We build automation to order for injection moulding shops, usually one machine per customer. Several of them need a take-out manipulator that reaches into the open mould from the side; we expect to build 60 a year.

1. It carries moulded parts of up to 2 kg on the customer's vacuum cups (stems for 18 mm holes), spread over at least 600 x 140 mm. It must survive 200 N square to the gripping plane at an outermost cup.
2. It stands on top of the fixed platen: six M16 bolts, three columns 140 mm apart and two rows 70 mm apart (EUROMAP 18 grid), and two 10 mm dowels 280 mm apart on the middle line. Headroom there is 460 mm.
3. The cup field's middle lies 345 mm below the platen's top, adjustable by 5 mm each way. The gripping plane travels from 280 to 620 mm in front of the bolts' middle line.
4. Sideways, the outermost cups reach 130 mm past the middle of the bolts. While it waits, nothing below the platen's top may stand within 680 mm of that middle.
5. Within 500 mm of the middle, whatever enters is at most 25 mm thick without cups.
6. One stroke in or out takes 0.6 s at most. It takes a part every 5 s, all day.
7. Supply: 220 V, at most 800 W of motors, air at 5 bar.
8. The hall has plastic dust. The robot works behind an interlocked fence, stops to category 1 (IEC 60204-1) and tells the machine when the mould is clear (EUROMAP 67).
9. At most 110 kg, lifted by a crane in one piece.
10. Works cost at most 6,000 dollars without the control cabinet. We are a sheet-metal and machining shop with two fitters, and there are 5,000 dollars for tooling in all.

The designer's answer:

**What the mould asks of the two motions**

Two level axes do the job: one along the machine to strip the part, one sideways to enter. In the drawings z points from the beam to the mounting flange, so it points down on the machine.

The strip axis needs 340 mm. I give it 420 mm between solid stops and 380 mm between limit switches. Entry needs 130 + 680 mm, plus 33 mm from the last cup hole to the arm's tip: 843 mm. I give it 940 mm in work and 1,040 mm between stops. At 2.5 m/s and 20 m/s², 940 mm takes 0.94/2.5 + 2.5/20 = 0.50 s.

**Getting in without standing in the way**

A fixed sideways rail with a carriage is the simplest layout. With this arm, however, the entered carriage ends about 750 mm from the bolts' middle. With 115 mm more for the belt's return, the rail's inner end would stand at about 630 mm all the time, inside the 680 mm that must stay free. One long slide running through a drive block withdraws fully, but all 21 kg of it then accelerate at 20 m/s². That takes 420 N before friction, and a 400 W servo geared for 2.5 m/s peaks at 439 N.

So the entry slide telescopes. A belt drives the slide 520 mm through the block. A second belt, clamped to the block, takes the carriage as far again along the slide. The slide is 1,090 mm long. Withdrawn, the arm's tips stand 756 mm from the middle.

**Entry drive**

The slide accelerates at 10 m/s². The slide weighs about 12 kg, and the carriage, arm and payload about 9 kg, which count four times because they move twice as fast: (12 + 4 x 9) x 10 = 480 N. With rotors and friction I allow 600 N.

A 1.27 N m servo with a 6:1 gearhead and a 30-tooth, 5 mm pulley (150 mm a turn) gives 293 N rated and 878 N peak at 1.25 m/s. The 600 N last about 0.5 s in each 5 s cycle, so the r.m.s. force is 600 x √(0.5/5) = 190 N. Two plain rollers lead the belt half-way round the pulley.

**Strip drive**

About 38 kg moves at 5 m/s², which is 190 N; I allow 250 N. The same servo with a 5:1 gearhead gives 244 N rated, 732 N peak and 1.5 m/s. The rated force also holds against the 200 N pull. This gearhead is a right-angle one: a straight one with its motor would stand 125 mm out of the 200 mm wide slide.

Four size 15 blocks carry the drive block, on rails 114 mm apart. The entry drive's peak, about 0.35 m from the rails, loads each with 878 x 0.35 / 0.114 / 2 = 1.35 kN, against a static rating above 10 kN.

**An arm thin enough for the mould**

The arm is a two-pronged fork, 20 mm thick, with sixteen 18 mm holes over 670 x 157 mm. Each kilogram here costs 40 N of drive force, so the prongs are pocketed from behind to a 3 mm web between 8 mm ribs. That takes out about 3 kg.

With 200 N at an outermost cup, the weakest section lies at the innermost hole, 670 mm away: 134 N m on a modulus of 1,340 mm³, or 100 MPa. 7075-T6 yields at about 500 MPa, a margin I want in an arm that a mould may catch. Carbon fibre would be lighter, but the cost aim and our trade speak for a routed plate.

Four screws hold the fork, and two shallow dowels let it go on one way only. Slots in its riser, a stock tube, set it 6 mm up or down.

**A beam that must not twist**

The drive block stands 1,285 mm beside the bolts and well in front of the beam. About 600 N overhangs by 950 mm and pulls about 0.4 m off the beam's axis. An open channel of 2.5 mm sheet has a torsion constant of only about 2,700 mm⁴. Closed by a 4 mm web it has 16 million and twists by about 0.0002 rad, before its hand holes are counted. They open 570 of the 950 mm, so that twist is still to be calculated.

Rolled tube, 250 x 150 x 6.3, would also do, but 1.6 m of it weighs 61 kg of the 110 allowed. The folded box, 150 x 225 mm, suits our shop and the cost aim. With a 190 mm pedestal it fills 415 of the 460 mm headroom.

A tapered bracket, 565 mm long and 142 mm deep at its root, carries the strip slide. The entry drive's peak bends its root sideways with 878 x 0.454 = 399 N m, about 5 MPa. Ribs in bracket and beam take the slide's rocking at its two pads.

**Sixty a year: which process for what**

- *Frame:* S235, laser-cut or sawn, folded and welded. Flange and pads are machined after welding, so their faces come true.
- *Strip and entry bodies:* 6063 extrusions. One section brings rail ledges, grooves and screw ports; the rail seats and their shoulders are then milled. We use 39 m and 52 m a year. The two dies are the main call on the tooling money.
- *Plates and blocks:* 6061, milled in two or more set-ups.
- *Wheels, shafts and axles:* turned. Both axes use drive shafts, pulleys and belts of one design.
- *Covers:* 5052 sheet, laser-cut and most of them folded.

**Stopping**

Both axes are level, so the servos need no brakes. That doesn't hold on the crane, where a tilt can set the strip axis's 36 kg or the entry slide running and crush a fitter's hand. So a transport lock pins each axis: an M6 x 25 screw, threaded into one part, whose tip enters a plain hole in the other. One reaches through the strip body's right wall 10 mm into the strip carriage, the other through the drive block's bulkhead 5 mm into the entry slide; the entry belt then holds the fork. The holes meet where the robot waits, so the fork comes down beside the machine. Hung on end, the strip axis would push with 36 x 9.81 = 353 N, 7.2 mm from the thread. On the screw's core, with a modulus of 10.7 mm³, that is about 240 MPa, and an 8.8 screw yields at 640 MPa. The locks stay in until the robot is bolted to its platen, and go back in before it is lifted off. In work both screws are kept in the strip slide's tail plate, beside a label (not in the model yet) that says where they go. On an emergency stop the drives brake at peak force: 1.5² / (2 x 732/38) = 58 mm for the strip slide, and about 85 mm for the fork. The limit switches trip only 20 mm before the solid stops, so a run-away ends on a shock absorber. The strip axis brings ½ x 38 x 1.5² + 732 x 0.015 = 54 J, and the entry axis about the same; each absorber takes 58 J. The strip sum omits the rotor and rests on estimated masses, so it must be redone before release; past 58 J, a larger absorber is needed.

**Cables and air**

Six connectors sit in one panel at the beam's end. The entry servo's cables, a signal trunk and an 8 mm air tube pass through a chain to the drive block, where the ejector, valve, filter and vacuum switch sit. The vacuum hose runs over an idler beside the entry belt, on the radius of the belt's cords, so its length never changes. A switch on the block reports the mould clear. It sees only the slide: if the entry belt tears, the fork may still be inside, so the carriage needs a switch too.

**Assembly and service**

The frame is welded, machined and painted first. The strip slide is built aside and bolted to the pads over two dowels. The drive block follows with its right side off, which leaves pulley and rollers open for threading the belt. The entry slide is belted on the bench. Servos, boards and covers go on last, so each comes off the whole robot.

**Check against the brief**

1. Payload 2 kg: met by the drives. The cups' hold isn't shown: an emergency stop pulls 2 x 36.6 = 73 N across them, so their size must be worked out. Cup field 670 x 157 mm: met. 200 N: met at 100 MPa in the fork, but a prong bends about 16 mm, so this is a survival load.
2. Bolts and dowels: met. Headroom: met, 415 mm.
3. Height 345 mm, 6 mm each way: met. Gripping plane 267 to 647 mm between limit switches, plus the cups' height: above 13 mm they miss 280 mm, so the buyer must name it and the fork be set back. Also to be tested below about 335 mm, where the chain's first link may touch its bracket, which must then be cut back.
4. Reach 151 mm past the middle, 756 mm clear: met.
5. Thickness 20 mm of 25, and the slide stops 560 mm from the middle: met.
6. Stroke 0.50 s: met by calculation. Cycle about 3.1 s with grip and release: to be tested. Belt and guide life at this pace must be worked out.
7. 220 V, two 400 W motors, 5 bar: met.
8. Sheet cover on the strip slide, wipers on the guide blocks: life in dust to be tested. The entry belts lie open and rely on the fence. Stop and mould-clear signals are to be tested with the cabinet, once the carriage has its switch.
9. Mass: about 97 kg by the sum of the pieces; below 110 kg, to be weighed. Three M12 lifting nuts and the two transport locks are built in.
10. Cost and tooling: not costed; quotes for dies and bought parts must come in before release. The folded frame, the aluminium fork, and the shared servo, shaft and belt serve them. The fork's edges need deburring by hand, which costs labour.

design.py (build123d, millimetres) builds the pieces and their assembly, and ends with product, the parts list, where each made piece names the folder of its shop programs. Its other words: bodies: what moves as one, the first standing still; joins: how the copies of a body hold; joints: a tree, each at 0 in the pose drawn; flexible: thin and springy; stops: copies that meet at the end of a range; loops: pins that close a linkage; couples: gears, screws, belts and cables; followers: pushed along until they touch; cables: drawn only; order: each copy with the way it comes from, and how far; show: about six seconds of the product at work; stands: false if it is held, hung or bolted down; mounted: what a wall, door or bench holds; carries: the load of its use; yearly: how many are made in a year; spec: the ratings, loads, sizes and flows of such a product; drives: what moves each axis; tools: tool points with their payload; unit: two parts of one bought reducer or screw; tolerances: datums, sizes and fits that matter, by piece. Part 1 of 4:

FILE: design.py
"""Side-entry take-out robot: a cantilever beam, a belt-driven strip slide, a telescopic entry slide and a fork."""

from math import cos, degrees, pi, radians, sin, sqrt, tan
from typing import NamedTuple

from build123d import *


RIGHT, LEFT, BACK, FRONT, UP, DOWN = (1, 0, 0), (-1, 0, 0), (0, 1, 0), (0, -1, 0), (0, 0, 1), (0, 0, -1)
SIDES = (-1, 1)
CORNERS = [(a, b) for a in SIDES for b in SIDES]

# ---- Stock and standard holes
WALL, RIB_T, SHELF_T, BRACKET_T, SKIN, PLATE = 4, 3, 3, 2, 1.5, 12
PITCH = {3: 0.5, 4: 0.7, 5: 0.8, 6: 1, 8: 1.25, 16: 1.5, 20: 1.5}  # M16 and M20 are fine threads, for sockets and shock absorbers
CLEARANCE = {3: 3.4, 4: 4.5, 5: 5.5, 6: 6.6, 8: 9, 16: 17.5}
COUNTERBORE = {4: 8, 5: 9.5, 6: 11}
CLINCH = {3: (4.2, 6.3, 1.5), 4: (5.4, 7.9, 2), 5: (6.4, 8.7, 2)}  # self-clinching nuts: hole, body and height
LEAD_IN, FIT, PILOT_FIT, SHRINK = 0.5, 0.03, 0.02, 0.04
PRESS, SEAT_PRESS, END_PLAY = 0.012, 0.015, 0.2  # only the ring that turns is pressed: journals m5 in seats H7, wheels N7
DOWEL_D, DOWEL_L = 6, 14
DOWEL_SLOT_PLAY = 2  # along the line of two dowels
DOWEL_POSITION = 0.02  # the tolerance zone of the dowel holes that carry the bearing cheeks
DATUM_H, DATUM_W = 3, 4  # the milled shoulders that rails and guide blocks lie against
SMALL_BUSH, LARGE_BUSH, WINDOW_D, BUSH_SQUEEZE = 28, 44, 60, 0.25

# ---- Beam; its origin is the product's
BEAM_L, BEAM_D, BEAM_H, CHANNEL_T = 1600, 150, 225, 2.5
WEB_Y = SKIN + WALL
RIB_X, RIB_TAB_Z, RIB_TAB = (540, 1000, 1432, 1524), (60, 170), 30  # the last two stand under the slide pads
HAND_HOLES, HAND_HOLE = (150, 390, 660, 880, 1140), (190, 130)
END_PLATE_T = 10
COVER_LIP, COVER_LIP_X = 26, (560, 1290)
LOOM_Y, LOOM_Z, LOOM_PITCH = BEAM_D / 2, 46, 9.5
PANEL_SIZE, PANEL_T, PANEL_Z, PANEL_CUTOUT = (100, 60), 5, 40, (78, 52)
SOCKET_PITCH, SOCKET_THREAD, SOCKET_DEPTH = 26, 16, 10
REGULATOR_AT, AIR_INLET_X = (220, BEAM_D, 120), 330

# ---- Pedestal
FOOT_L, FOOT_BAR = 553, (25, 20)
FOOT_TOP = BEAM_H + FOOT_BAR[1]
PEDESTAL_X, PEDESTAL_D, PEDESTAL_TOP = FOOT_BAR[0], 115, 395
SLOPE_FOOT = FOOT_L - FOOT_BAR[0]
SLOPE_HEAD = SLOPE_FOOT - (PEDESTAL_TOP - FOOT_TOP)
HATCH_Z, HATCH_LAP = (268, 393), 22
FLANGE_L, FLANGE_D, FLANGE_T = 364, 124, 20
FLANGE_AT = (202, 59, PEDESTAL_TOP)
PLATEN_BOLTS, PLATEN_DOWELS, PLATEN_DOWEL_D, PLATEN_SHIFT = (140, 70), 280, 10, -7  # six M16 on the 70 grid of EUROMAP 18, and two dowels
FLANGE_WINDOW = (86, 76)
PEDESTAL_WAY = (262, 62)  # the board above it stands between the platen bolts

# ---- Wedge bracket
WEDGE_X, WEDGE_W, WEDGE_L, WEDGE_ROOT, WEDGE_NOSE, FLOOR_GAP = 1505, 150, 565, 142, 37, 0.5
PAD_W, PAD_T, PAD_U, PAD_L = 25, 8, 33, 590
WEDGE_RIB_Y = (-464, -214)  # beside the screws of the pads
LIFT_X, LIFT_Y, LIFT_THREAD, LIFT_NUT = (24, 1576), -490, (12, 1.75), (19, 10, 14.8)  # three DIN 929 nuts for eye bolts

# ---- Belt AT5, 25 wide, and what it runs on
BELT_W, TOOTH_PITCH, TOOTH_H, TOOTH_TIP, TOOTH_ROOT, BELT_BACK, CORD_H = 25, 5, 1.2, 2.5, 3.6, 1.5, 0.6
PULLEY_TEETH, PULLEY_W, PULLEY_FLANGE_D = 30, 27, 54
PITCH_R = PULLEY_TEETH * TOOTH_PITCH / (2 * pi)
TIP_TO_CORD, CORD_TO_BACK = TOOTH_H + CORD_H, BELT_BACK - CORD_H
RETURN_R, RETURN_FLANGE_R, ROLLER_R, ROLLER_FLANGE_R, WHEEL_W = PITCH_R - TIP_TO_CORD, 25, 26, 28.5, 32
IDLER_R, IDLER_FLANGE_R, IDLER_W, IDLER_HOLES, HOSE_GROOVE = 36.5, 40.5, 46, (24.5, 6, 15), (15, 21.5)
WHEEL_BEARING, DRIVE_BEARING = (12, 28, 8), (15, 32, 9)  # 6001 and 6002
WHEEL_SEAT, DRIVE_SEAT = WHEEL_BEARING[1] - SEAT_PRESS, DRIVE_BEARING[1]
AXLE_D, AXLE_L, AXLE_SCREW, IDLER_AXLE_L, IDLER_SCREW = WHEEL_BEARING[0], 57, 23.5, 68, 29
CLIP_GROOVE, CLIP_ROOM, CLIP_D, CLIP_T = 11.5, 1.1, 15, 1  # DIN 471
SPAN, HUB_D, STUB_D, STUB_L = 55, 17, 14, 39
KEY_W, KEY_L, KEY_SUNK = 5, 22, 3  # DIN 6885
STUB_END = SPAN / 2 + DRIVE_BEARING[2] + 1 + STUB_L
KEY_SEATS = ((HUB_D, 0), (STUB_D, STUB_END - 13.5))
CLAMP_L, CLAMP_W, CLAMP_T, CLAMP_AT, CLAMP_SCREWS = 40, 42, 7, 22.5, (10, 17)

# ---- End stops
# Each shock absorber takes 58 J. At full speed, with the payload and the servo still pushing, either axis brings 54 J.
SHOCK_D, SHOCK_L, SHOCK_STROKE, SHOCK_ROD, SHOCK_PISTON, SHOCK_NUT = 20, 73, 15, 6, (12, 4), (27, 6)
OVERRUN = SHOCK_STROKE + 5  # a limit switch trips this far from the solid stop
BUFFER_D, BUFFER_L, BUFFER_STUD = 15, 15, 10
# For the crane, the tip of a screw pins each axis where the robot waits; in work the two screws are kept in the tail plate, beside a label, which is left out.
LOCK_Y, LOCK_AT, LOCK_KEEP = -33, (30, 204), ((62, 22), (80, 22))  # on the strip carriage, the bulkhead and the tail plate

# ---- Servo of the 60 frame, and its gearheads
MOTOR_W, MOTOR_L, MOTOR_PILOT, MOTOR_BOLT = 60, 98, 50, 70 / 2 / sqrt(2)
POWER_SOCKET, ENCODER_SOCKET = (-10, -50), (10, -84)
GEAR_PILOT, GEAR_BOLT, GEAR_L = 40, 52 / 2 / sqrt(2), 95
ANGLE_CUBE, ANGLE_REACH = 62, 76
COUPLING_D, COUPLING_L = 40, 66
MOTOR_TORQUE, MOTOR_PEAK, MOTOR_RPM, EFFICIENCY = 1.27, 3.8, 3000, 0.92
STRIP_RATIO, ENTRY_RATIO = 5, 6


class Guide(NamedTuple):
    """A profile rail and its block, to the sizes of DIN 645."""
    rail_w: float
    rail_h: float
    rail_l: float
    screw: int
    hole: float
    sunk: float
    block_w: float
    block_l: float
    height: float
    pattern: tuple

    @property
    def stations(self):
        count = round(self.rail_l / RAIL_PITCH)
        return [(k - (count - 1) / 2) * RAIL_PITCH for k in range(count)]


RAIL_PITCH = 60
GUIDE_15 = Guide(15, 15, 640, 4, 4.5, 5.3, 34, 61, 28, (26, 26))
GUIDE_20 = Guide(20, 17.5, 820, 5, 6, 8.5, 44, 77, 30, (36, 32))

# ---- Strip slide; its origin lies under the middle of the body's outer end
STRIP_X, STRIP_Y, STRIP_Z = 1480, -520, BEAM_H + PAD_T
STRIP = Pos(STRIP_X, STRIP_Y, STRIP_Z)
STRIP_W, STRIP_H, STRIP_L, STRIP_FLOOR, STRIP_WALL = 200, 99, 645, 6, 3
STRIP_RANGE, STRIP_NOSE = (-45, 375), 10
LEDGE_U, LEDGE_Z, RAIL_U, LIP_U, SEAT_T = 48, 45, 57, 89, 8
STRIP_PORTS = [(side * 94, z) for side in SIDES for z in (7, 91)]
STRIP_LINE = (66, 78)
BELT_U, BELT_Z, STRIP_DRIVE_Y, STRIP_CENTRES = -10, 43, -48, 655
STRIP_IDLER_Y = STRIP_DRIVE_Y + STRIP_CENTRES
CHEEK_T, CHEEK_H, CHEEK_NOSE, CHEEK_DOWEL_Z, PAN_Y = 15, 2 * (BELT_Z - SKIN), 30, 17, -58
TENSIONER_Y, TENSIONER_Z, TENSIONER_GAP, TENSION_THREAD = (-14, 26), (-36.5, 20), 37, 18
HOUSING_L, EAR = 225, (16, 17)
STRIP_SHOCK_U, STRIP_SHOCK_Z = (-73, 38), 77
STRIP_SWITCH_U, MOTOR_WAY_U, SWITCH_WAY_U, WAY_Y, WAY_Z = 32, -72, 0, 570, 22
LANE_U, LANE_CLIP_Y = 11.5, (230, 365, 500)  # the switches' leads are clipped to the floor between belt and flag
STRIP_COVER_W, STRIP_COVER_LIP = 146, 12

# ---- Strip carriage; its origin is the middle of the face that lies on the guide blocks
TABLE_W, TABLE_L, WING_H, TABLE_BLOCK_Y, TABLE_CLAMP_Y = 174, 205, 30, 70, -50
TABLE_Y, TABLE_Z = STRIP_NOSE - STRIP_RANGE[0] + TABLE_L / 2, LEDGE_Z + GUIDE_15.height
TABLE = STRIP * Pos(0, TABLE_Y, TABLE_Z)
TABLE_CLAMP_Z = BELT_Z + PITCH_R - CORD_H - TABLE_Z
ANCHOR_W, ANCHOR_TOP, ANCHOR_LUG, ANCHOR_Y = 46, 4, 6, 10 - TABLE_L / 2
STRIP_FLAG_Y = 10

# ---- Drive block; its origin is the middle of the entry pulley
BLOCK_Y, BLOCK_Z = -407.5, 431
BLOCK = Pos(STRIP_X, BLOCK_Y, BLOCK_Z)
BLOCK_W, BAY, REAR_Y, BASE_T = 176, 37.5, 119.5, 14
INSIDE_U = BLOCK_W / 2 - PLATE
BASE_Z = STRIP_Z + TABLE_Z + WING_H - BLOCK_Z
DECK_Z = BASE_Z + BASE_T
SHOULDER_Z, CREST_Z, CREST_Y, REAR_TOP, LID_ANGLE = 120, 146, 97, 100, 60
HEAD_L, HEAD_T, HEAD_Z, HEAD_STEP, RUNNING_GAP = 262, 18, (148, 210), 84, 1.5  # the bulkhead's head guides the entry slide
COUPLING_Y, WINDOW_Y, POCKET = (BAY + PLATE + REAR_Y) / 2, 79, 8
CAP_D, CAP_SPIGOT, CAP_BOLT, POST_AT, POST_D = 104, 50, 33, (59, 33), 14
POST_SUNK, LANTERN_D, LANTERN_BORE, LANTERN_SUNK, LANTERN_WINDOW = 2, 70, 65, 3, (58, 36, 10)
BLOCK_WAY, LID_WAY = (30, 68), (56, 76)
BOX_U, BOX_L, BOX_Z = (-45, 75), 208, (35, 97)
BOX_Y, BOX_FLOOR = REAR_Y + PLATE, BOX_Z[0] + BRACKET_T
EJECTOR_AT, FILTER_AT, GAUGE_AT, BOX_WAY, PORT_H = (50, 280), (8, 278), (8, 222), (50, 215), 27

# ---- Entry slide; its origin is the middle of the body
# It telescopes: the stage belt drives the body through the block, and the entry belt, held at the block, takes the fork twice as far.
ENTRY_D, ENTRY_H, ENTRY_R, ENTRY_L, END_L, END_T = 2 * BAY, 90, 3, 860, 100, 15
ENTRY_U, ENTRY_Z = 55, 174
ENTRY = BLOCK * Pos(ENTRY_U, 0, ENTRY_Z)
STAGE_TRAVEL, STAGE_BLOCK_X = 260, 80  # each way; the fork has 1040 between the stops and works over 940
ENTRY_RANGE, ENTRY_WORK = (-STAGE_TRAVEL, STAGE_TRAVEL), STAGE_TRAVEL - OVERRUN - 5
GROOVE_W, GROOVE_Z, RECESS_H, RAIL_Y, STAGE_RAIL_Y, LAND_Y = 48, 29.5, 48, -17.5, 11, 30
ENTRY_PORTS = [(a * LAND_Y, b * 32.5) for a, b in CORNERS]
SLOT_M4 = (4.5, 2, 7.5, 4.5)  # mouth, lip, width and depth of the nut's room
IDLER_X, IDLER_ROOM, END_WEB, AXLE_GROOVE = ENTRY_L / 2 + END_L / 2, 50, 2.5, (IDLER_AXLE_L + 1, AXLE_D + 0.2)
STAGE_BELT_Z, HOLDER_X, HOLDER_W, HOLDER_T = -51, 502.5, 72, 6  # the plane of the teeth's roots, and the holders of its ends
ROLLER_U, ROLLER_Z = PITCH_R + CORD_TO_BACK + ROLLER_R, ENTRY_Z + STAGE_BELT_Z - BELT_BACK - ROLLER_R
SADDLE_Z, SADDLE_SLOT = (108, ENTRY_Z - ENTRY_H / 2 - RUNNING_GAP), (BELT_W + 2, 18)
ENTRY_SHOCK_Y, SHOCK_BOSS, SHOCK_LEG, SHOCK_BRACKET_H = 48.5, (16, 26, 63), (32, 13), RECESS_H - 2
SIGHT_X, SIGHT_D, VENT_AT, VENT = 20, 32, (75, -24), (22, 7)
STOP_X, STOP_L, STOP_W, STOP_FOOT, STOP_POST, STOP_H = (370, -400), 29, 15, 6, BUFFER_STUD, 17

# ---- Entry carriage; its origin is the middle of the face that lies on the guide blocks
CARRIAGE_X, CARRIAGE_Y = -65, RAIL_Y - GUIDE_20.height
CARRIAGE = ENTRY * Pos(CARRIAGE_X, CARRIAGE_Y, 0)
CARRIAGE_L, CARRIAGE_Z, CARRIAGE_BLOCK_X = 140, (2 - ENTRY_H / 2, ENTRY_H / 2 + 3), 39.5
BRIDGE_X, BRIDGE_T, BRIDGE_CLAMP_Z = (-60, 80), 14, IDLER_R + TOOTH_H
RISER_X, RISER_W, RISER_D, RISER_Z, RISER_WALL, RISER_SCREW_X = -18, 80, 60, (-47, 197), 5, 27
TENON_X, TENON_W, TENON_H, FORK_TRIM, KEY_SLOT_W = 14, 8, 2, 6, 13  # the fork is set up or down along two keyways
TENON_PLAY = (0.06, 0.6)  # the left tenon guides, the right one runs clear

# ---- Fork; its origin is the middle of its four screws, on its back
FORK_X, FORK_Z = -135, 148
ADAPTER_X, ADAPTER_H, ADAPTER_T, ADAPTER_SCREW_Z = (-68, RISER_X + RISER_W / 2 - FORK_X), 84, 16, 29
FORK = CARRIAGE * Pos(FORK_X, -PLATE - RISER_D - ADAPTER_T, FORK_Z)
PRONG_W, PRONG_PITCH, FORK_MID, FORK_SCREW = 66, 157, 7, (53, 20)
FORK_T, FORK_WEB, FORK_RIM, FORK_DOWEL_REACH = 20, 3, 8, 4  # its back is pocketed between ribs
POCKET_END_X, ROOT_POCKETS = -151, [(-60, 153, 42, 110), (-60, 130, -96, -42), (75, 153, -34, 34)]
TIP_HOLE_X, CUP_PITCH, CUP_HOLE, CROTCH_X, ROOT_X = -821, 67, 18, -140, 164
HEEL_Z, HEEL_CROWN, HEEL_FOOT_X = 78, (185, 8), 133

# ---- Cable chain and its brackets
LINK, LINK_W, LINK_H, LINK_WALL, LINK_PIN, LINK_TURN = 45, 60, 35, 3, 10, 36
PEG_D, PEG_R, PEG_H = 4, 12, 2  # pegs in arcs stop each hinge straight and at its full turn
LOWER_LINKS, BEND_HINGES, UPPER_LINKS = 10, 5, 4
CHAIN_X, CHAIN_Y, CHAIN_Z, CHAIN_TONGUE, CHAIN_SEAT = 1342, -88, 179, 30, LINK_H / 2 + 3
SHELF_X, SHELF_LIP, FIXED_SHELF_Y, MOVING_SHELF_Y = 1308, 16, (-298, -50), (-477, -240)
TIE_TAB, RELIEF_X, RELIEF_WINDOW, CHAIN_LANE = (20, 72, 60), (18.5, 24.5), (42, 16), 9
POWER_D, ENCODER_D, TRUNK_D, LEAD_D, AIR_D, VACUUM_D = 7.5, 6.5, 6, 3, 8, 6
HOSE_Y, HOSE_CLIP_T, HOSE_CLIP_REACH, STANDOFF_H = sum(HOSE_GROOVE) / 2, 1.25, 10, 12
HOSE_CLIP_R = VACUUM_D / 2 + HOSE_CLIP_T

# ---- Switches and junction boards
SWITCH_H, SWITCH_NOSE, SWITCH_GAP, FLAG_L = 8, 14, 1, 28
LIMIT, HOME = OVERRUN - FLAG_L / 2, 76  # a flag covers a limit switch from its trip to the solid stop
STRIP_SWITCH_AT = (STRIP_RANGE[0] + LIMIT, STRIP_RANGE[0] + HOME, STRIP_RANGE[1] - LIMIT)
ENTRY_SWITCH_X, ENTRY_SWITCH_Y, ENTRY_FLAG_L = (-100, -70, -40, 40), 47, 90  # home, mould clear, outer and inner limit
ENTRY_FLAG_X = ENTRY_SWITCH_X[-1] + STAGE_TRAVEL - OVERRUN + ENTRY_FLAG_L / 2
BOARD_L, BOARD_W, BOARD_T, BOARD_HOLES, SPACER_H = 96, 56, 1.6, (44, 24), 8
LUG_T, WASHER, PLAIN_WASHER = 1, (4.3, 8, 0.5), (6.4, 12, 1.6)  # DIN 6798 and ISO 7089
SENSOR_SOCKETS = [(13 * k, 20) for k in range(-2, 3)]
TRUNK_SOCKET, VALVE_SOCKET = (-14, -20), (24, -20)
FRAME_BOARD = Plane((PEDESTAL_WAY[0], PEDESTAL_D - WALL, 330), RIGHT, FRONT).location
BOX_BOARD = BLOCK * Pos(15, BOX_Y + 38, BOX_FLOOR) * Rot(0, 0, 180)


def chain_run():
    """The turn at each hinge, and the place of each link; the last place is that of the moving end."""
    turns = [0] * LOWER_LINKS + [LINK_TURN] * BEND_HINGES + [0] * UPPER_LINKS
    pin, angle, places = Vector(CHAIN_X, CHAIN_Y, CHAIN_Z), 0, []
    for turn in [*turns, 0]:
        angle += radians(turn)
        heading = Vector(0, -cos(angle), sin(angle))
        places.append(Plane(pin, heading, (0, sin(angle), cos(angle))).location)
        pin += heading * LINK
    return turns, places


def wedge_z(y):
    """The wedge's underside, from its origin."""
    return -WEDGE_NOSE - (WEDGE_ROOT - WEDGE_NOSE) * (y + WEDGE_L) / (WEDGE_L - FLOOR_GAP)


def spot(frame, *point):
    """A point of a sub-assembly, in the product's coordinates."""
    return (frame * Pos(*point)).position


def heading_in(frame, way):
    return spot(frame, *way) - frame.position


CHAIN_TURNS, CHAIN_PLACES = chain_run()
WEDGE = Pos(WEDGE_X, SKIN, BEAM_H)
PADS = [STRIP * Pos(side * PAD_U, 0, 0) for side in SIDES]
FIXED_SHELF = Pos(SHELF_X, FIXED_SHELF_Y[0], CHAIN_Z + CHAIN_SEAT)
MOVING_SHELF = Pos(SHELF_X, MOVING_SHELF_Y[0], CHAIN_PLACES[-1].position.Z + CHAIN_SEAT)
REGULATOR = Pos(REGULATOR_AT)
PANEL = Pos(-END_PLATE_T, LOOM_Y, PANEL_Z)
SOCKETS = [PANEL * Plane((-PANEL_T, column * SOCKET_PITCH, row * SOCKET_PITCH / 2), UP, LEFT).location for column in (-1, 0, 1) for row in SIDES]
LIFT_NUTS = [place * Pos(0, 0, CHANNEL_T) for place in (*[Pos(x, BEAM_D / 2, 0) for x in LIFT_X],
                                                        WEDGE * Plane((0, LIFT_Y, wedge_z(LIFT_Y)), RIGHT, (0, wedge_z(0) - wedge_z(1), 1)).location)]
CHEEKS = [STRIP * Pos(BELT_U, STRIP_DRIVE_Y, BELT_Z) * Rot(0, turn, 0) * Pos(SPAN / 2, 0, 0) for turn in (0, 180)]
TENSIONER = STRIP * Pos(BELT_U, STRIP_IDLER_Y, BELT_Z)
ANGLE_GEAR = CHEEKS[0] * Plane((CHEEK_T, 0, 0), FRONT, LEFT).location
ENTRY_GEAR = BLOCK * Plane((0, BOX_Y, 0), LEFT, FRONT).location
ANGLE_INPUT = Plane((ANGLE_REACH, 0, -ANGLE_CUBE / 2), UP, LEFT).location
MOTORS = [ANGLE_GEAR * ANGLE_INPUT, ENTRY_GEAR * Pos(0, 0, -GEAR_L)]
CAPS = [BLOCK * Plane((0, side * BAY, 0), RIGHT, (0, side, 0)).location for side in SIDES]
STRIP_RAILS = [STRIP * Plane((side * RAIL_U, STRIP_L / 2, LEDGE_Z), BACK, UP).location for side in SIDES]
STRIP_BLOCKS = [TABLE * Plane((a * RAIL_U, b * TABLE_BLOCK_Y, -GUIDE_15.height), (0, b, 0), UP).location for a, b in CORNERS]
ENTRY_RAILS = [ENTRY * Plane((-10, RAIL_Y, 0), RIGHT, FRONT).location, ENTRY * Plane((0, STAGE_RAIL_Y, 0), RIGHT, BACK).location]
ENTRY_BLOCKS = [CARRIAGE * Plane((side * CARRIAGE_BLOCK_X, GUIDE_20.height, 0), (side, 0, 0), FRONT).location for side in SIDES]
STAGE_BLOCKS = [ENTRY * Plane((side * STAGE_BLOCK_X, STAGE_RAIL_Y, 0), (side, 0, 0), BACK).location for side in SIDES]
ENDS = [ENTRY * Rot(0, 0, turn) * Pos(ENTRY_L / 2, 0, 0) for turn in (180, 0)]
HOLDERS = [ENTRY * Rot(0, 0, turn) * Pos(HOLDER_X, 0, STAGE_BELT_Z) for turn in (180, 0)]
SHOCK_BRACKETS = [ENTRY * Rot(0, turn, 0) * Pos(ENTRY_L / 2, 0, 0) for turn in (180, 0)]
SHOCK_NOSE_X = HEAD_L / 2 + STAGE_TRAVEL - ENTRY_L / 2
SHOCKS = ([STRIP * Plane((u, y, STRIP_SHOCK_Z), RIGHT, way).location for u, y, way in zip(STRIP_SHOCK_U, (STRIP_NOSE, STRIP_L - STRIP_NOSE), (BACK, FRONT))]
          + [bracket * Plane((SHOCK_NOSE_X, ENTRY_SHOCK_Y, 0), UP, LEFT).location for bracket in SHOCK_BRACKETS])
SHOCK_NUTS = ([shock * Pos(0, 0, -STRIP_NOSE - PLATE - SHOCK_NUT[1]) for shock in SHOCKS[:2]]
              + [shock * Pos(0, 0, SHOCK_NOSE_X + SHOCK_BOSS[0]) for shock in SHOCKS[2:]])
STOPS = [ENTRY * Pos(x, -LAND_Y, ENTRY_H / 2) * Rot(0, 0, turn) for x, turn in zip(STOP_X, (0, 180))]
CARRIAGE_RANGE = (CARRIAGE_X + BRIDGE_X[1] + BUFFER_L - STOP_X[0], CARRIAGE_X + BRIDGE_X[0] - BUFFER_L - STOP_X[1])
CLAMPS = ([TABLE * Pos(BELT_U, TABLE_CLAMP_Y + side * CLAMP_AT, TABLE_CLAMP_Z) * Rot(0, 0, 90) for side in SIDES]
          + [CARRIAGE * Pos(side * CLAMP_AT, -CARRIAGE_Y, BRIDGE_CLAMP_Z) for side in SIDES]
          + [place * Rot(180, 0, 0) for place in (BLOCK * Pos(0, 0, ENTRY_Z - BRIDGE_CLAMP_Z), *HOLDERS)])
RISER = CARRIAGE * Pos(RISER_X, -PLATE, 0)
LANTERN = BLOCK * Plane((0, COUPLING_Y - END_PLAY / 2, 0), RIGHT, BACK).location
STANDOFF = BLOCK * Plane((55, BAY, 114), UP, FRONT).location
HOSE_CLIPS = [STANDOFF * Pos(0, 0, STANDOFF_H),
              CARRIAGE * Plane((BRIDGE_X[1] - 6, HOSE_Y - HOSE_CLIP_R - CARRIAGE_Y, CARRIAGE_Z[1] + BRIDGE_T / 2), DOWN, BACK).location]
LANE_CLIPS = [STRIP * Pos(LANE_U + HOSE_CLIP_REACH, y, STRIP_FLOOR) * Rot(0, 0, 180) for y in LANE_CLIP_Y]
STRIP_FLAG = TABLE * Pos(STRIP_SWITCH_U, STRIP_FLAG_Y, 0)
ENTRY_FLAGS = [ENTRY * Pos(side * ENTRY_FLAG_X, LAND_Y, ENTRY_H / 2) for side in SIDES]
SWITCHES = ([STRIP * Pos(STRIP_SWITCH_U, TABLE_Y + STRIP_FLAG_Y + at - SWITCH_NOSE, STRIP_FLOOR) * Rot(0, 0, 90) for at in STRIP_SWITCH_AT]
            + [BLOCK * Pos(ENTRY_U + x - SWITCH_NOSE, ENTRY_SWITCH_Y, HEAD_Z[1]) for x in ENTRY_SWITCH_X])
EJECTOR, FILTER, GAUGE = (BLOCK * Pos(*at, BOX_FLOOR) for at in (EJECTOR_AT, FILTER_AT, GAUGE_AT))
EJECTOR_H, MANIFOLD_INLET = 36, Vector(0, 40, 16)
MANIFOLD = RISER * Plane((RISER_W / 2, -38, 40), BACK, RIGHT).location

# The belts' cord lines, from between the clamps: a length runs straight, a pair is a radius and a turn to the left.
STRIP_LEAD = TABLE_Y + TABLE_CLAMP_Y - STRIP_DRIVE_Y
STRIP_BELT = [STRIP_LEAD, (PITCH_R, 180), STRIP_CENTRES, (PITCH_R, 180), STRIP_CENTRES - STRIP_LEAD]


def run_length(legs):
    return sum(leg[0] * radians(abs(leg[1])) if isinstance(leg, tuple) else leg for leg in legs)


def half_loop(side, take_up=0):
    """The entry belt from the carriage round one idler to the saddle on the block."""
    return [IDLER_X + take_up - side * CARRIAGE_X, (IDLER_R + TIP_TO_CORD, 180), IDLER_X + take_up + side * ENTRY_U]


def mesh_angle(legs):
    """How far a pulley is turned to take the first tooth that reaches it after these legs."""
    return degrees(-run_length(legs) % TOOTH_PITCH / PITCH_R)


TAKE_UP = {side: (TOOTH_PITCH / 2 - run_length(half_loop(side))) % TOOTH_PITCH / 2 for side in SIDES}
ENTRY_BELT = [*half_loop(-1, TAKE_UP[-1]), *half_loop(1, TAKE_UP[1])[::-1]]
STAGE_LOOP = [(ROLLER_R + CORD_TO_BACK, -90), ROLLER_Z, (PITCH_R, 180), ROLLER_Z, (ROLLER_R + CORD_TO_BACK, -90)]
STAGE_RUN = 2 * HOLDER_X + CLAMP_L
DRIVES = [STRIP * Plane((BELT_U, STRIP_DRIVE_Y, BELT_Z), UP, RIGHT).location * Rot(0, 0, mesh_angle(STRIP_BELT[:1])),
          BLOCK * Plane((0, 0, 0), LEFT, BACK).location * Rot(0, 0, -mesh_angle([TOOTH_PITCH / 2, *STAGE_LOOP[:2]]))]
WHEELS = [TENSIONER * Plane((0, 0, 0), UP, RIGHT).location,
          *[BLOCK * Plane((side * ROLLER_U, 0, ROLLER_Z), UP, BACK).location for side in SIDES],
          *[ENTRY * Plane((side * (IDLER_X + TAKE_UP[side]), 0, 0), RIGHT, BACK).location for side in SIDES]]
WHEEL_FACES = [wheel * Rot(turn, 0, 0) * Pos(0, 0, width / 2) for wheel, width in zip(WHEELS, [WHEEL_W] * 3 + [IDLER_W] * 2) for turn in (0, 180)]


# ---- Screwed joints; all but the earth screws and the transport locks are set with medium thread-locker
class Screws(NamedTuple):
    """Like screws of one joint: their heads' seats, the way they point, and the grip ahead of the thread."""
    standard: str
    d: int
    length: float
    grip: float
    body: str
    way: Vector
    seats: list
    piece: str
    names: list


CAP, BUTTON, PAN = "ISO4762", "ISO7380", "ISO7045"
SCREW_NAMES = {CAP: "Cap screw", BUTTON: "Button screw", PAN: "Pan screw"}
SCREWED = []


def screws(standard, d, length, grip, body, frame, way, points):
    """Lists a joint; the points are the mouths of its threads, in the frame's coordinates."""
    piece, way = f"{SCREW_NAMES[standard]} M{d}x{length}", heading_in(frame, way)
    before = sum(len(joint.seats) for joint in SCREWED if joint.piece == piece)
    seats = [spot(frame, *point) - way * grip for point in points]
    SCREWED.append(Screws(standard, d, length, grip, body, way, seats, piece, [f"{piece}-{before + k + 1}" for k in range(len(seats))]))
    return SCREWED[-1]


class Nuts(NamedTuple):
    """Self-clinching nuts on the far face of a sheet, and the way in which they stand on it."""
    d: int
    body: str
    host: str
    way: Vector
    seats: list
    names: list


CLINCHED = []


def clinch_nuts(d, body, host, way, seats):
    before = sum(len(nuts.seats) for nuts in CLINCHED if nuts.d == d)
    CLINCHED.append(Nuts(d, body, host, way, seats, [f"Clinch nut M{d}-{before + k + 1}" for k in range(len(seats))]))
    return CLINCHED[-1]


def nuts_for(joint, host, t):
    return clinch_nuts(joint.d, joint.body, host, joint.way, [point + joint.way * (joint.grip + t) for point in joint.seats])


def square(a, b, z=0):
    return [(i * a, k * b, z) for i, k in CORNERS]


WORLD = Location()
COVER_SCREWS = screws(BUTTON, 4, 6, SKIN, "frame", WORLD, BACK,
                      [(16 + 385 * k, SKIN, 30) for k in range(5)] + [(FOOT_BAR[0] / 2 + 119 * k, SKIN, BEAM_H + FOOT_BAR[1] / 2) for k in range(5)])
LIP_SCREWS = screws(BUTTON, 4, 8, SKIN, "frame", WORLD, DOWN, [(605 + 320 * k, 16, BEAM_H) for k in range(3)])
HATCH_SCREWS = screws(BUTTON, 4, 6, SKIN, "frame", WORLD, BACK,
                      [(37 + 111 * k, SKIN, HATCH_Z[0] + 9) for k in range(5)] + [(46 + 78 * k, SKIN, HATCH_Z[1] - 9) for k in range(5)])
END_SCREWS = screws(BUTTON, 4, 16, END_PLATE_T, "frame", WORLD, RIGHT, [(0, y, z) for y in (20, 132) for z in (30, 205)])
PANEL_SCREWS = screws(BUTTON, 4, 12, PANEL_T, "frame", PANEL, RIGHT, [(0, a * 44, b * 22) for a, b in CORNERS])
EARTH_SCREW = screws(BUTTON, 4, 6, LUG_T + WASHER[2], "frame", WORLD, BACK, [(130, PEDESTAL_D - WALL, 325)])
PANEL_EARTH_SCREW = screws(BUTTON, 4, 6, EARTH_SCREW.grip, "frame", PANEL, LEFT, [(0, -SOCKET_PITCH / 2, 0)])
REGULATOR_SCREWS = screws(BUTTON, 5, 10, 3, "frame", REGULATOR, FRONT, [(side * 28, 0, 28) for side in SIDES])
PAD_SCREWS = [screws(CAP, 8, 14, STRIP_FLOOR, "frame", pad, DOWN, [(0, y, 0) for y in (70, 320, 570)]) for pad in PADS]
PAD_DOWELS = [spot(pad, 0, 470, 0) for pad in PADS]
STRIP_RAIL_SCREWS = [screws(CAP, 4, 16, GUIDE_15.rail_h - GUIDE_15.sunk, "frame", rail, DOWN, [(x, 0, 0) for x in GUIDE_15.stations]) for rail in STRIP_RAILS]
DRIVE_PLATE_SCREWS = screws(CAP, 5, 25, PLATE, "frame", STRIP, BACK, [(u, 0, z) for u, z in STRIP_PORTS])
TAIL_PLATE_SCREWS = screws(CAP, 5, 25, PLATE, "frame", STRIP, FRONT, [(u, STRIP_L, z) for u, z in STRIP_PORTS])
LOCK_SCREWS = screws(CAP, 6, 25, PLAIN_WASHER[2], "frame", STRIP, FRONT, [(u, STRIP_L + PLATE, z) for u, z in LOCK_KEEP])
CHEEK_SCREWS = [screws(CAP, 6, 16, 5.5, "frame", cheek, FRONT, [(CHEEK_T / 2, -STRIP_DRIVE_Y - PLATE, side * 30) for side in SIDES]) for cheek in CHEEKS]
CHEEK_DOWELS = [spot(cheek, CHEEK_T / 2, -STRIP_DRIVE_Y - PLATE, side * CHEEK_DOWEL_Z) for cheek in CHEEKS for side in SIDES]
GEAR_SCREWS = [screws(CAP, 5, 16, grip, body, gear, DOWN, square(GEAR_BOLT, GEAR_BOLT)) for gear, body, grip in ((ANGLE_GEAR, "frame", 8), (ENTRY_GEAR, "strip", 6.5))]
MOTOR_SCREWS = [screws(CAP, 5, 16, 7, body, motor, UP, square(MOTOR_BOLT, MOTOR_BOLT)) for motor, body in zip(MOTORS, ("frame", "strip"))]
TENSION_SCREWS = screws(CAP, 5, 30, STRIP_L - STRIP_IDLER_Y - TENSIONER_Y[1] + 6.5, "frame", TENSIONER, FRONT, [(a * AXLE_SCREW, TENSIONER_Y[1], b * 13) for a, b in CORNERS])
RETAINING_SCREWS = screws(CAP, 5, 25, TENSIONER_Z[1] - AXLE_D / 2, "frame", TENSIONER, DOWN, [(side * AXLE_SCREW, 0, AXLE_D / 2) for side in SIDES])
PAN_SCREWS = screws(BUTTON, 4, 10, SKIN, "frame", STRIP, UP, [(BELT_U + side * (SPAN + CHEEK_T) / 2, PAN_Y, SKIN) for side in SIDES])
HOOD_SCREWS = screws(BUTTON, 4, 6, SKIN, "frame", STRIP, DOWN, [(side * 60, 14 - HOUSING_L, STRIP_H - SKIN) for side in SIDES])
COVER_FRONT_SCREWS = screws(BUTTON, 4, 10, 2 * SKIN, "frame", STRIP, DOWN, [(side * 55, -PLATE / 2, STRIP_H - SKIN) for side in SIDES])
COVER_TAIL_SCREWS = screws(BUTTON, 4, 10, SKIN, "frame", STRIP, DOWN, [(side * 55, STRIP_L + PLATE / 2, STRIP_H) for side in SIDES])
TABLE_SCREWS = [screws(CAP, 4, 12, 7.5, "strip", block, DOWN, square(*(p / 2 for p in GUIDE_15.pattern), GUIDE_15.height)) for block in STRIP_BLOCKS]
BELT_SCREWS = [*[screws(CAP, 4, 12, 6, "strip", clamp, DOWN, square(*CLAMP_SCREWS)) for clamp in CLAMPS[:2]],
               *[screws(CAP, 4, 20, 13.5, "fork", clamp, DOWN, square(*CLAMP_SCREWS)) for clamp in CLAMPS[2:4]],
               screws(CAP, 4, 35, ENTRY_Z - BRIDGE_CLAMP_Z - SADDLE_Z[0], "strip", CLAMPS[4], DOWN, square(*CLAMP_SCREWS)),
               *[screws(BUTTON, 4, 12, HOLDER_T, "stage", clamp, DOWN, square(*CLAMP_SCREWS)) for clamp in CLAMPS[5:]]]
ANCHOR_SCREWS = screws(BUTTON, 4, 16, ANCHOR_LUG, "strip", TABLE, BACK, [(BELT_U + u, ANCHOR_Y, (ANCHOR_TOP + PLATE) / 2) for u in (-10, 0, 10)])
STRIP_FLAG_SCREWS = screws(BUTTON, 4, 10, BRACKET_T, "strip", STRIP_FLAG, UP, [(-20, side * 7, 0) for side in SIDES])
ENTRY_FLAG_SCREWS = [screws(BUTTON, 4, 8, BRACKET_T + SLOT_M4[1], "stage", flag, DOWN, [(side * 30, 0, -SLOT_M4[1]) for side in SIDES]) for flag in ENTRY_FLAGS]
STRIP_SWITCH_SCREWS = screws(BUTTON, 4, 10, 4.5, "frame", WORLD, DOWN, [switch.position for switch in SWITCHES[:3]])
ENTRY_SWITCH_SCREWS = screws(BUTTON, 4, 12, 4.5, "strip", WORLD, DOWN, [switch.position for switch in SWITCHES[3:]])
WING_U = (TABLE_W - PLATE) / 2
BASE_SCREWS = screws(CAP, 6, 20, 7.5, "strip", BLOCK, DOWN, [(side * WING_U, y, BASE_Z) for side in SIDES for y in (-22, 45, 104)])
BASE_DOWELS = [spot(BLOCK, side * WING_U, 72, BASE_Z) for side in SIDES]
FRONT_FOOT_SCREWS = screws(CAP, 6, 16, 5.5, "strip", BLOCK, BACK, [(u, -BAY, BASE_Z + 7.5) for u in (-60, 0, 60)])
REAR_FOOT_SCREWS = screws(CAP, 6, 16, 5.5, "strip", BLOCK, FRONT, [(u, REAR_Y, BASE_Z + 7.5) for u in (-60, 0, 60)])
REAR_SCREWS = [screws(CAP, 5, 16, 6.5, "strip", BLOCK, FRONT, [(side * (INSIDE_U + PLATE / 2), REAR_Y, z) for z in (-55, 80)]) for side in SIDES]
SIDE_POINTS = [(BAY + PLATE / 2, -45), (BAY + HEAD_T / 2, 122), (BAY + HEAD_T / 2, 136)]
SIDE_SCREWS = [screws(CAP, 6, 25, PLATE, "strip", BLOCK, (-side, 0, 0), [(side * INSIDE_U, y, z) for y, z in SIDE_POINTS]) for side in SIDES]
CAP_SCREWS = [screws(CAP, 5, 16, 6.5, "strip", cap, DOWN, square(CAP_BOLT, CAP_BOLT)) for cap in CAPS]
TIE_POINTS = [(a * POST_AT[0], b * POST_AT[1]) for a, b in CORNERS] + [(side * ROLLER_U, ROLLER_Z) for side in SIDES]
POST_SCREWS = [screws(CAP, 6, 16, 4, "strip", BLOCK, (0, -side, 0), [(u, side * (BAY + POST_SUNK), z) for u, z in TIE_POINTS]) for side in SIDES]
LID_SCREWS = [screws(BUTTON, 4, 10, SKIN, "strip", BLOCK, DOWN, [(side * (INSIDE_U + PLATE / 2), y, CREST_Z) for y in (64, 86)]) for side in SIDES]
SADDLE_SCREWS = screws(CAP, 6, 20, 10, "strip", BLOCK, FRONT, [(side * 13, BAY, sum(SADDLE_Z) / 2) for side in SIDES])
STAGE_SCREWS = [screws(CAP, 5, 12, 6.5, "strip", block, DOWN, square(*(p / 2 for p in GUIDE_20.pattern), GUIDE_20.height)) for block in STAGE_BLOCKS]
ENTRY_RAIL_SCREWS = [screws(CAP, 5, 16, GUIDE_20.rail_h - GUIDE_20.sunk, "stage", rail, DOWN, [(x, 0, 0) for x in GUIDE_20.stations]) for rail in ENTRY_RAILS]
TIE_SCREWS = [screws(CAP, 5, 120, END_L + 8, "stage", end, LEFT, [(0, y, z) for y, z in ENTRY_PORTS]) for end in ENDS]
IDLER_SCREWS = [screws(CAP, 5, 65, 8, "stage", end, LEFT, [(END_L, side * IDLER_SCREW, 0) for side in SIDES]) for end in ENDS]
HOLDER_SCREWS = [screws(CAP, 5, 30, ENTRY_L / 2 + END_L + 8 - HOLDER_X - CLAMP_L / 2, "stage", holder, LEFT, [(CLAMP_L / 2, side * IDLER_SCREW, 0) for side in SIDES])
                 for holder in HOLDERS]  # they tension the stage belt
SHOCK_SCREWS = [screws(CAP, 6, 25, SHOCK_LEG[1], "stage", bracket, FRONT, [(10, BAY, side * 17) for side in SIDES]) for bracket in SHOCK_BRACKETS]
STOP_SCREWS = [screws(CAP, 4, 12, STOP_FOOT + SLOT_M4[1], "stage", stop, DOWN, [(x, 0, -SLOT_M4[1]) for x in (15, 24)]) for stop in STOPS]
HOSE_SCREWS = [screws(BUTTON, 4, 8, 2 * HOSE_CLIP_T, body, clip, DOWN, [(0, 0, 0)]) for clip, body in zip(HOSE_CLIPS, ("strip", "fork"))]
CARRIAGE_SCREWS = [screws(CAP, 5, 12, 6.5, "fork", block, DOWN, square(*(p / 2 for p in GUIDE_20.pattern), GUIDE_20.height)) for block in ENTRY_BLOCKS]
BRIDGE_SCREWS = screws(CAP, 5, 16, 6.5, "fork", CARRIAGE, DOWN, [(x, -PLATE / 2, CARRIAGE_Z[1]) for x in (-33, -2, 29, 60)])
RISER_ROWS = (-30, 34)
RISER_SCREWS = screws(CAP, 6, 16, RISER_WALL, "fork", RISER, BACK, [(side * RISER_SCREW_X, 0, z) for side in SIDES for z in RISER_ROWS])
RISER_DOWELS = [spot(RISER, 0, 0, z) for z in RISER_ROWS]
ADAPTER_SCREWS = screws(CAP, 6, 20, RISER_WALL + PLAIN_WASHER[2], "fork", RISER, FRONT,
                        [(a * RISER_SCREW_X, -RISER_D, FORK_Z + b * ADAPTER_SCREW_Z) for a, b in CORNERS])  # reached from behind, with the fork on
FORK_SCREWS = screws(BUTTON, 8, 35, FORK_T, "fork", FORK, BACK, [(a * FORK_SCREW[0], 0, b * FORK_SCREW[1]) for a, b in CORNERS])
FORK_DOWELS = [spot(FORK, side * FORK_SCREW[0], 0, FORK_MID) for side in SIDES]
MANIFOLD_SCREWS = screws(BUTTON, 4, 8, 4, "fork", MANIFOLD, DOWN, [(0, y, 0) for y in (-38, 46)])
TRAY_SCREWS = screws(BUTTON, 5, 10, BRACKET_T, "strip", BLOCK, FRONT, [(u, BOX_Y, z) for u in (-25, 60) for z in (52, 78)])
BOX_SCREWS = screws(BUTTON, 4, 8, SKIN, "strip", BLOCK, DOWN, [(u, BOX_Y + y, BOX_Z[1] - SKIN) for u in (-10, 45) for y in (14, BOX_L - 14)])
AIR_SCREWS = [screws(BUTTON, 4, 8, 4, "strip", unit, DOWN, [(side * 16, 0, 0) for side in SIDES]) for unit in (EJECTOR, FILTER, GAUGE)]
VALVE_SCREWS = screws(CAP, 3, 20, 14, "strip", EJECTOR, DOWN, [(0, y, EJECTOR_H) for y in (0, 16)])
FIXED_SHELF_SCREWS = screws(BUTTON, 5, 10, SHELF_T, "frame", WORLD, RIGHT, [(WEDGE_X - WEDGE_W / 2, y, CHAIN_Z + 5) for y in (-270, -175, -80)])
MOVING_SHELF_SCREWS = screws(BUTTON, 5, 10, SHELF_T, "strip", BLOCK, RIGHT, [(-BLOCK_W / 2, y, -70) for y in (-16, 42, 100)])
CHAIN_SCREWS = [screws(BUTTON, 5, 12, 6, body, place, (0, 0, side), [(-side * CHAIN_TONGUE, b * 14, side * CHAIN_SEAT) for b in SIDES])
                for place, body, side in ((CHAIN_PLACES[0], "frame", 1), (CHAIN_PLACES[-1], "strip", -1))]
BOARD_SCREWS = [screws(PAN, 3, 6, BOARD_T, body, board, DOWN, square(*BOARD_HOLES, SPACER_H)) for board, body in ((FRAME_BOARD, "frame"), (BOX_BOARD, "strip"))]
LANE_SCREWS = screws(BUTTON, 4, 8, 2 * HOSE_CLIP_T, "frame", WORLD, DOWN, [clip.position for clip in LANE_CLIPS])

# Sheet that is thinner than its screw takes a nut
CHANNEL_NUTS = [nuts_for(joint, "Beam channel-1", CHANNEL_T) for joint in (LIP_SCREWS, REGULATOR_SCREWS)]
WEDGE_NUTS = nuts_for(FIXED_SHELF_SCREWS, "Wedge bracket-1", RIB_T)
PAN_NUTS = nuts_for(HOOD_SCREWS, "Housing pan-1", SKIN)
SHELF_NUTS = [nuts_for(joint, f"{end} chain bracket-1", SHELF_T) for joint, end in zip(CHAIN_SCREWS, ("Fixed", "Moving"))]
TRAY_NUTS = [*[nuts_for(joint, "Valve tray-1", BRACKET_T) for joint in (BOX_SCREWS, *AIR_SCREWS)],
             nuts_for(BOARD_SCREWS[1], "Valve tray-1", SPACER_H + BRACKET_T)]


# ---- Features
def at_x(x):
    """A sketch plane with y across and z up; it extrudes to the right."""
    return Plane.YZ.offset(x)


def at_y(y):
    """A sketch plane with x across and z up; it extrudes to the front."""
    return Plane.XZ.offset(-y)


def rect(x0, x1, y0, y1, r=0, mode=Mode.ADD):
    with Locations(((x0 + x1) / 2, (y0 + y1) / 2)):
        if r:
            RectangleRounded(abs(x1 - x0), abs(y1 - y0), r, mode=mode)
        else:
            Rectangle(abs(x1 - x0), abs(y1 - y0), mode=mode)


def discs(points, d, mode=Mode.SUBTRACT):
    with Locations(*points):
        Circle(d / 2, mode=mode)


def cuboid(x0, x1, y0, y1, z0, z1, mode=Mode.ADD):
    with Locations(((x0 + x1) / 2, (y0 + y1) / 2, (z0 + z1) / 2)):
        Box(abs(x1 - x0), abs(y1 - y0), abs(z1 - z0), mode=mode)


def rods(points, way, d, length, mode=Mode.ADD):
    with Locations(*[Plane(point, z_dir=way) for point in points]):
        Cylinder(d / 2, length, align=(Align.CENTER, Align.CENTER, Align.MIN), mode=mode)


def cones(points, way, d0, d1, length):
    with Locations(*[Plane(point, z_dir=way) for point in points]):
        Cone(d0 / 2, d1 / 2, length, align=(Align.CENTER, Align.CENTER, Align.MIN), mode=Mode.SUBTRACT)


def holes(points, way, d, depth):
    rods(points, way, d, depth, Mode.SUBTRACT)


def seat(point, way, d, depth):
    """A bored seat with its lead-in."""
    holes([point], way, d, depth)
    cones([point], way, d + 2 * LEAD_IN, d, LEAD_IN)


def local(points, frame):
    return [spot(frame.inverse(), *point) for point in points]


def clearance_holes(joint, frame, thickness, start=0):
    """Holes for the shanks, from start behind the heads; a negative start sinks the heads in counterbores."""
    seats, way = local(joint.seats, frame), heading_in(frame.inverse(), joint.way)
    holes([point + way * start for point in seats], way, CLEARANCE[joint.d], thickness)
    if start < 0:
        holes([point + way * start for point in seats], way, COUNTERBORE[joint.d], -start)


def counterbores(joint, frame, thickness):
    clearance_holes(joint, frame, thickness, joint.grip - thickness)


def mouths(joint, frame):
    way = heading_in(frame.inverse(), joint.way)
    return [point + way * joint.grip for point in local(joint.seats, frame)], way


def thread_depth(joint):
    return round(joint.length - joint.grip + 2 * PITCH[joint.d] + 0.4)


def blind_holes(points, way, d, depth, core, drilled):
    holes(points, way, d, depth)
    holes(points, way, core, drilled)
    cones([Vector(point) + Vector(way) * drilled for point in points], way, core, 0, core / 2 / tan(radians(59)))


def blind_threads(points, way, d, depth):
    blind_holes(points, way, d, depth, d - PITCH[d], depth + round(3 * PITCH[d]))


def blind_reamed(points, way, d, depth):
    blind_holes(points, way, d, depth, round(d - 0.2, 1), depth + 0.6)


def tapped_holes(joint, frame, through=None):
    if through:
        holes(*mouths(joint, frame), joint.d, through)
    else:
        blind_threads(*mouths(joint, frame), joint.d, thread_depth(joint))

def nut_holes(nuts, frame, t):
    holes(local(nuts.seats, frame), heading_in(frame.inverse(), -nuts.way), CLINCH[nuts.d][0], t)


def round_corners(sketch, points, r):
    fillet([sketch.vertices().sort_by_distance((*point, 0))[0] for point in points], r)


def bent(corners, t):
    """The section of a folded sheet: one face runs through the corners, the metal lies to its left, bends have r = t."""
    face = [Vector(*corner) for corner in corners]
    ways = [(b - a).normalized() for a, b in zip(face, face[1:])]
    lefts = [Vector(-way.Y, way.X) for way in ways]
    other = [point + (a + b) * (t / (1 + a.dot(b))) for point, a, b in zip(face, [lefts[0], *lefts], [*lefts, lefts[-1]])]
    with BuildSketch() as section:
        Polygon(*face, *other[::-1], align=None)
        for k in range(1, len(face) - 1):
            outside, inside = (face[k], other[k]) if ways[k - 1].cross(ways[k]).Z > 0 else (other[k], face[k])
            round_corners(section, [(outside.X, outside.Y)], 2 * t)
            round_corners(section, [(inside.X, inside.Y)], t)
    return section.sketch


def half_section(points):
    """The section of a turned piece, from radius and height."""
    with BuildSketch(Plane.XZ) as section:
        Polygon(*points, align=None)
    return section.sketch


def mirrored(points):
    """A turned section that is alike on both sides of z = 0."""
    return [*points, *[(r, -z) for r, z in reversed(points)]]


def t_slots(places, size):
    """Slots for square nuts; each place is a point of the outline and the angle that points into the metal."""
    mouth, lip, width, depth = size
    half = [(0, mouth / 2), (lip, mouth / 2), (lip, width / 2), (lip + depth, width / 2)]
    with Locations(*[Location(point, angle) for point, angle in places]):
        Polygon(*[(x, -y) for x, y in half], *half[::-1], align=None, mode=Mode.SUBTRACT)


# ---- Beam, pedestal and wedge
def make_beam_channel():
    with BuildPart() as p:
        extrude(at_x(0) * bent([(WEB_Y, 0), (BEAM_D, 0), (BEAM_D, BEAM_H), (WEB_Y, BEAM_H)], CHANNEL_T), BEAM_L)
        holes([(*PEDESTAL_WAY, BEAM_H)], DOWN, LARGE_BUSH, CHANNEL_T)  # cable ways
        holes([spot(STRIP, u, WAY_Y, -PAD_T) for u in (MOTOR_WAY_U, SWITCH_WAY_U)], DOWN, SMALL_BUSH, CHANNEL_T)
        holes([(AIR_INLET_X, *REGULATOR_AT[1:])], FRONT, SMALL_BUSH, CHANNEL_T)
        holes([(point.X, point.Y, BEAM_H) for point in [joint.seats[-1] for joint in PAD_SCREWS]], DOWN, 10, CHANNEL_T)  # room for the tap
        holes([nut.position for nut in LIFT_NUTS[:2]], DOWN, LIFT_NUT[2], CHANNEL_T)
        for nuts in CHANNEL_NUTS:
            nut_holes(nuts, WORLD, CHANNEL_T)
    return p.part


def slope_x(z):
    return SLOPE_FOOT - (z - FOOT_TOP)


def make_beam_web():
    """Closes the channel and rises as the pedestal's front wall; the covers hide its hand holes."""
    low, high = CHANNEL_T / 2, BEAM_H - CHANNEL_T / 2
    sill, lintel = HATCH_Z[0] + HATCH_LAP, HATCH_Z[1] - HATCH_LAP
    hatch = [(PEDESTAL_X + HATCH_LAP, sill), (slope_x(sill) - 1.5 * HATCH_LAP, sill), (slope_x(lintel) - 1.5 * HATCH_LAP, lintel), (PEDESTAL_X + HATCH_LAP, lintel)]
    with BuildPart() as p:
        with BuildSketch(at_y(WEB_Y)) as outline:
            Polygon((0, low), (BEAM_L, low), (BEAM_L, high), (FOOT_L, high), (FOOT_L, FOOT_TOP), (SLOPE_FOOT, FOOT_TOP),
                    (SLOPE_HEAD, PEDESTAL_TOP), (PEDESTAL_X, PEDESTAL_TOP), (PEDESTAL_X, FOOT_TOP), (0, FOOT_TOP), align=None)
            Polygon(*hatch, align=None, mode=Mode.SUBTRACT)
            round_corners(outline, hatch, 10)
            with Locations(*[(x, BEAM_H / 2) for x in HAND_HOLES]):
                SlotOverall(*HAND_HOLE, mode=Mode.SUBTRACT)
            discs([(CHAIN_X, CHAIN_Z)], LARGE_BUSH)
            with Locations(*[(x + CHANNEL_T / 2, z) for x in RIB_X for z in RIB_TAB_Z]):  # the ribs' tabs are plug-welded here
                Rectangle(WALL + 0.2, RIB_TAB + 1, mode=Mode.SUBTRACT)
        extrude(amount=WALL)
        tapped_holes(COVER_SCREWS, WORLD, WALL)
        tapped_holes(HATCH_SCREWS, WORLD, WALL)
    return p.part


def beam_inside(sketch):
    rect(WEB_Y, BEAM_D - CHANNEL_T, CHANNEL_T, BEAM_H - CHANNEL_T)
    round_corners(sketch, [(BEAM_D, 0), (BEAM_D, BEAM_H)], CHANNEL_T + 1)


def make_beam_rib():
    with BuildPart() as p:
        with BuildSketch(at_x(0)) as outline:
            beam_inside(outline)
            for z in RIB_TAB_Z:
                rect(WEB_Y - WALL / 2, WEB_Y, z - RIB_TAB / 2, z + RIB_TAB / 2)
            discs([(LOOM_Y, LOOM_Z)], LARGE_BUSH)
            discs([(BEAM_D / 2, 140)], 90)
        extrude(amount=CHANNEL_T)
    return p.part


def make_beam_end_cap():
    with BuildPart() as p:
        with BuildSketch(at_x(0)) as outline:
            beam_inside(outline)
        extrude(amount=CHANNEL_T)
    return p.part


def make_beam_end_frame():
    with BuildPart() as p:
        with BuildSketch(at_x(0)) as outline:
            beam_inside(outline)
            rect(32, 120, 12, 200, 8, Mode.SUBTRACT)
        extrude(amount=WALL)
        tapped_holes(END_SCREWS, WORLD, WALL)
    return p.part


def make_beam_end_plate():
    with BuildPart() as p:
        with BuildSketch(at_x(-END_PLATE_T)):
            rect(0, BEAM_D, 0, FOOT_TOP, 4)
            with Locations((LOOM_Y, PANEL_Z)):
                RectangleRounded(*PANEL_CUTOUT, 3, mode=Mode.SUBTRACT)
        extrude(amount=END_PLATE_T)
        clearance_holes(END_SCREWS, WORLD, END_PLATE_T)
        tapped_holes(PANEL_SCREWS, WORLD, END_PLATE_T)
    return p.part


def make_connector_panel():
    """Comes out with its sockets and their cables as one harness."""
    with BuildPart() as p:
        with BuildSketch(at_x(-PANEL_T)):
            RectangleRounded(*PANEL_SIZE, 3)
        extrude(amount=PANEL_T)
        holes(local([place.position for place in SOCKETS], PANEL), RIGHT, SOCKET_THREAD, PANEL_T)
        clearance_holes(PANEL_SCREWS, PANEL, PANEL_T)
        tapped_holes(PANEL_EARTH_SCREW, PANEL, PANEL_T)
    return p.part


def make_beam_cover():
    """Its notch clears wedge, chain and cables, so it comes straight off."""
    notch_x, notch_z, relief = SHELF_X - 7, BEAM_H - WEDGE_ROOT - 7, BEAM_H - 3
    lip0, lip1 = COVER_LIP_X
    with BuildPart() as p:
        with BuildSketch(at_y(SKIN)) as outline:
            Polygon((0, 0), (BEAM_L, 0), (BEAM_L, notch_z), (notch_x, notch_z), (notch_x, relief), (FOOT_L, relief), (FOOT_L, FOOT_TOP), (0, FOOT_TOP), align=None)
            round_corners(outline, [(BEAM_L, 0), (notch_x, notch_z)], 6)
        extrude(amount=SKIN)
        extrude(at_x(lip0) * bent([(COVER_LIP, BEAM_H + SKIN), (0, BEAM_H + SKIN), (0, relief)], SKIN), lip1 - lip0)
        clearance_holes(COVER_SCREWS, WORLD, SKIN)
        clearance_holes(LIP_SCREWS, WORLD, SKIN)
    return p.part


def make_foot_bar():
    with BuildPart() as p:
        cuboid(0, FOOT_BAR[0], 0, PEDESTAL_D - WEB_Y, 0, FOOT_BAR[1])
        holes([(FOOT_BAR[0] / 2, 0, FOOT_BAR[1] / 2)], BACK, 9, 6)  # room for a cover screw's tip
        cones([(FOOT_BAR[0] / 2, 6, FOOT_BAR[1] / 2)], BACK, 9, 0, 2.7)
    return p.part


def make_pedestal_back():
    with BuildPart() as p:
        with BuildSketch(at_y(PEDESTAL_D)):
            Polygon((PEDESTAL_X, BEAM_H), (SLOPE_FOOT, BEAM_H), (SLOPE_FOOT, FOOT_TOP), (SLOPE_HEAD, PEDESTAL_TOP), (PEDESTAL_X, PEDESTAL_TOP), align=None)
        extrude(amount=WALL)
        holes([spot(FRAME_BOARD, *point) for point in square(*BOARD_HOLES)], BACK, 3, WALL)  # M3 for the board's spacers
        tapped_holes(EARTH_SCREW, WORLD, WALL)
    return p.part


def make_pedestal_end():
    with BuildPart() as p:
        cuboid(0, WALL, 0, PEDESTAL_D - WALL - WEB_Y, 0, PEDESTAL_TOP - BEAM_H)
    return p.part


def make_pedestal_slope():
    with BuildPart() as p:
        cuboid(-WALL, 0, 0, PEDESTAL_D - WALL - WEB_Y, 0, int((PEDESTAL_TOP - FOOT_TOP) * sqrt(2)))
    return p.part


def make_pedestal_cover():
    low, high = HATCH_Z
    with BuildPart() as p:
        with BuildSketch(at_y(SKIN)) as outline:
            Polygon((PEDESTAL_X, low), (slope_x(low), low), (slope_x(high), high), (PEDESTAL_X, high), align=None)
            fillet(outline.vertices(), 2)
        extrude(amount=SKIN)
        clearance_holes(HATCH_SCREWS, WORLD, SKIN)
    return p.part


def make_mounting_flange():
    with BuildPart() as p:
        with BuildSketch():
            RectangleRounded(FLANGE_L, FLANGE_D, 4)
            with Locations((PLATEN_SHIFT, 0)), GridLocations(PLATEN_BOLTS[0], 0, 2, 1):
                RectangleRounded(*FLANGE_WINDOW, 12, mode=Mode.SUBTRACT)
        extrude(amount=FLANGE_T)
        with Locations((PLATEN_SHIFT, 0, FLANGE_T)):
            with GridLocations(*PLATEN_BOLTS, 3, 2):
                Hole(CLEARANCE[16] / 2)
            with GridLocations(PLATEN_DOWELS, 0, 2, 1):
                Hole(PLATEN_DOWEL_D / 2)
    return p.part


def make_wedge_bracket():
    half = WEDGE_W / 2
    with BuildPart() as p:
        extrude(at_y(0) * bent([(half, -WEDGE_ROOT), (half, 0), (-half, 0), (-half, -WEDGE_ROOT)], RIB_T), WEDGE_L)
        with BuildSketch(at_x(-half)):
            Polygon((0, -WEDGE_ROOT), (-WEDGE_L, -WEDGE_NOSE), (-WEDGE_L, -WEDGE_ROOT), align=None)
        extrude(amount=WEDGE_W, mode=Mode.SUBTRACT)
        under_pads = [*PAD_DOWELS, *[point for joint in PAD_SCREWS for point in joint.seats[:-1]]]
        holes([(point.X, point.Y, 0) for point in local(under_pads, WEDGE)], DOWN, 10, RIB_T)  # room for tap and reamer
        nut_holes(WEDGE_NUTS, WEDGE, RIB_T)
    return p.part
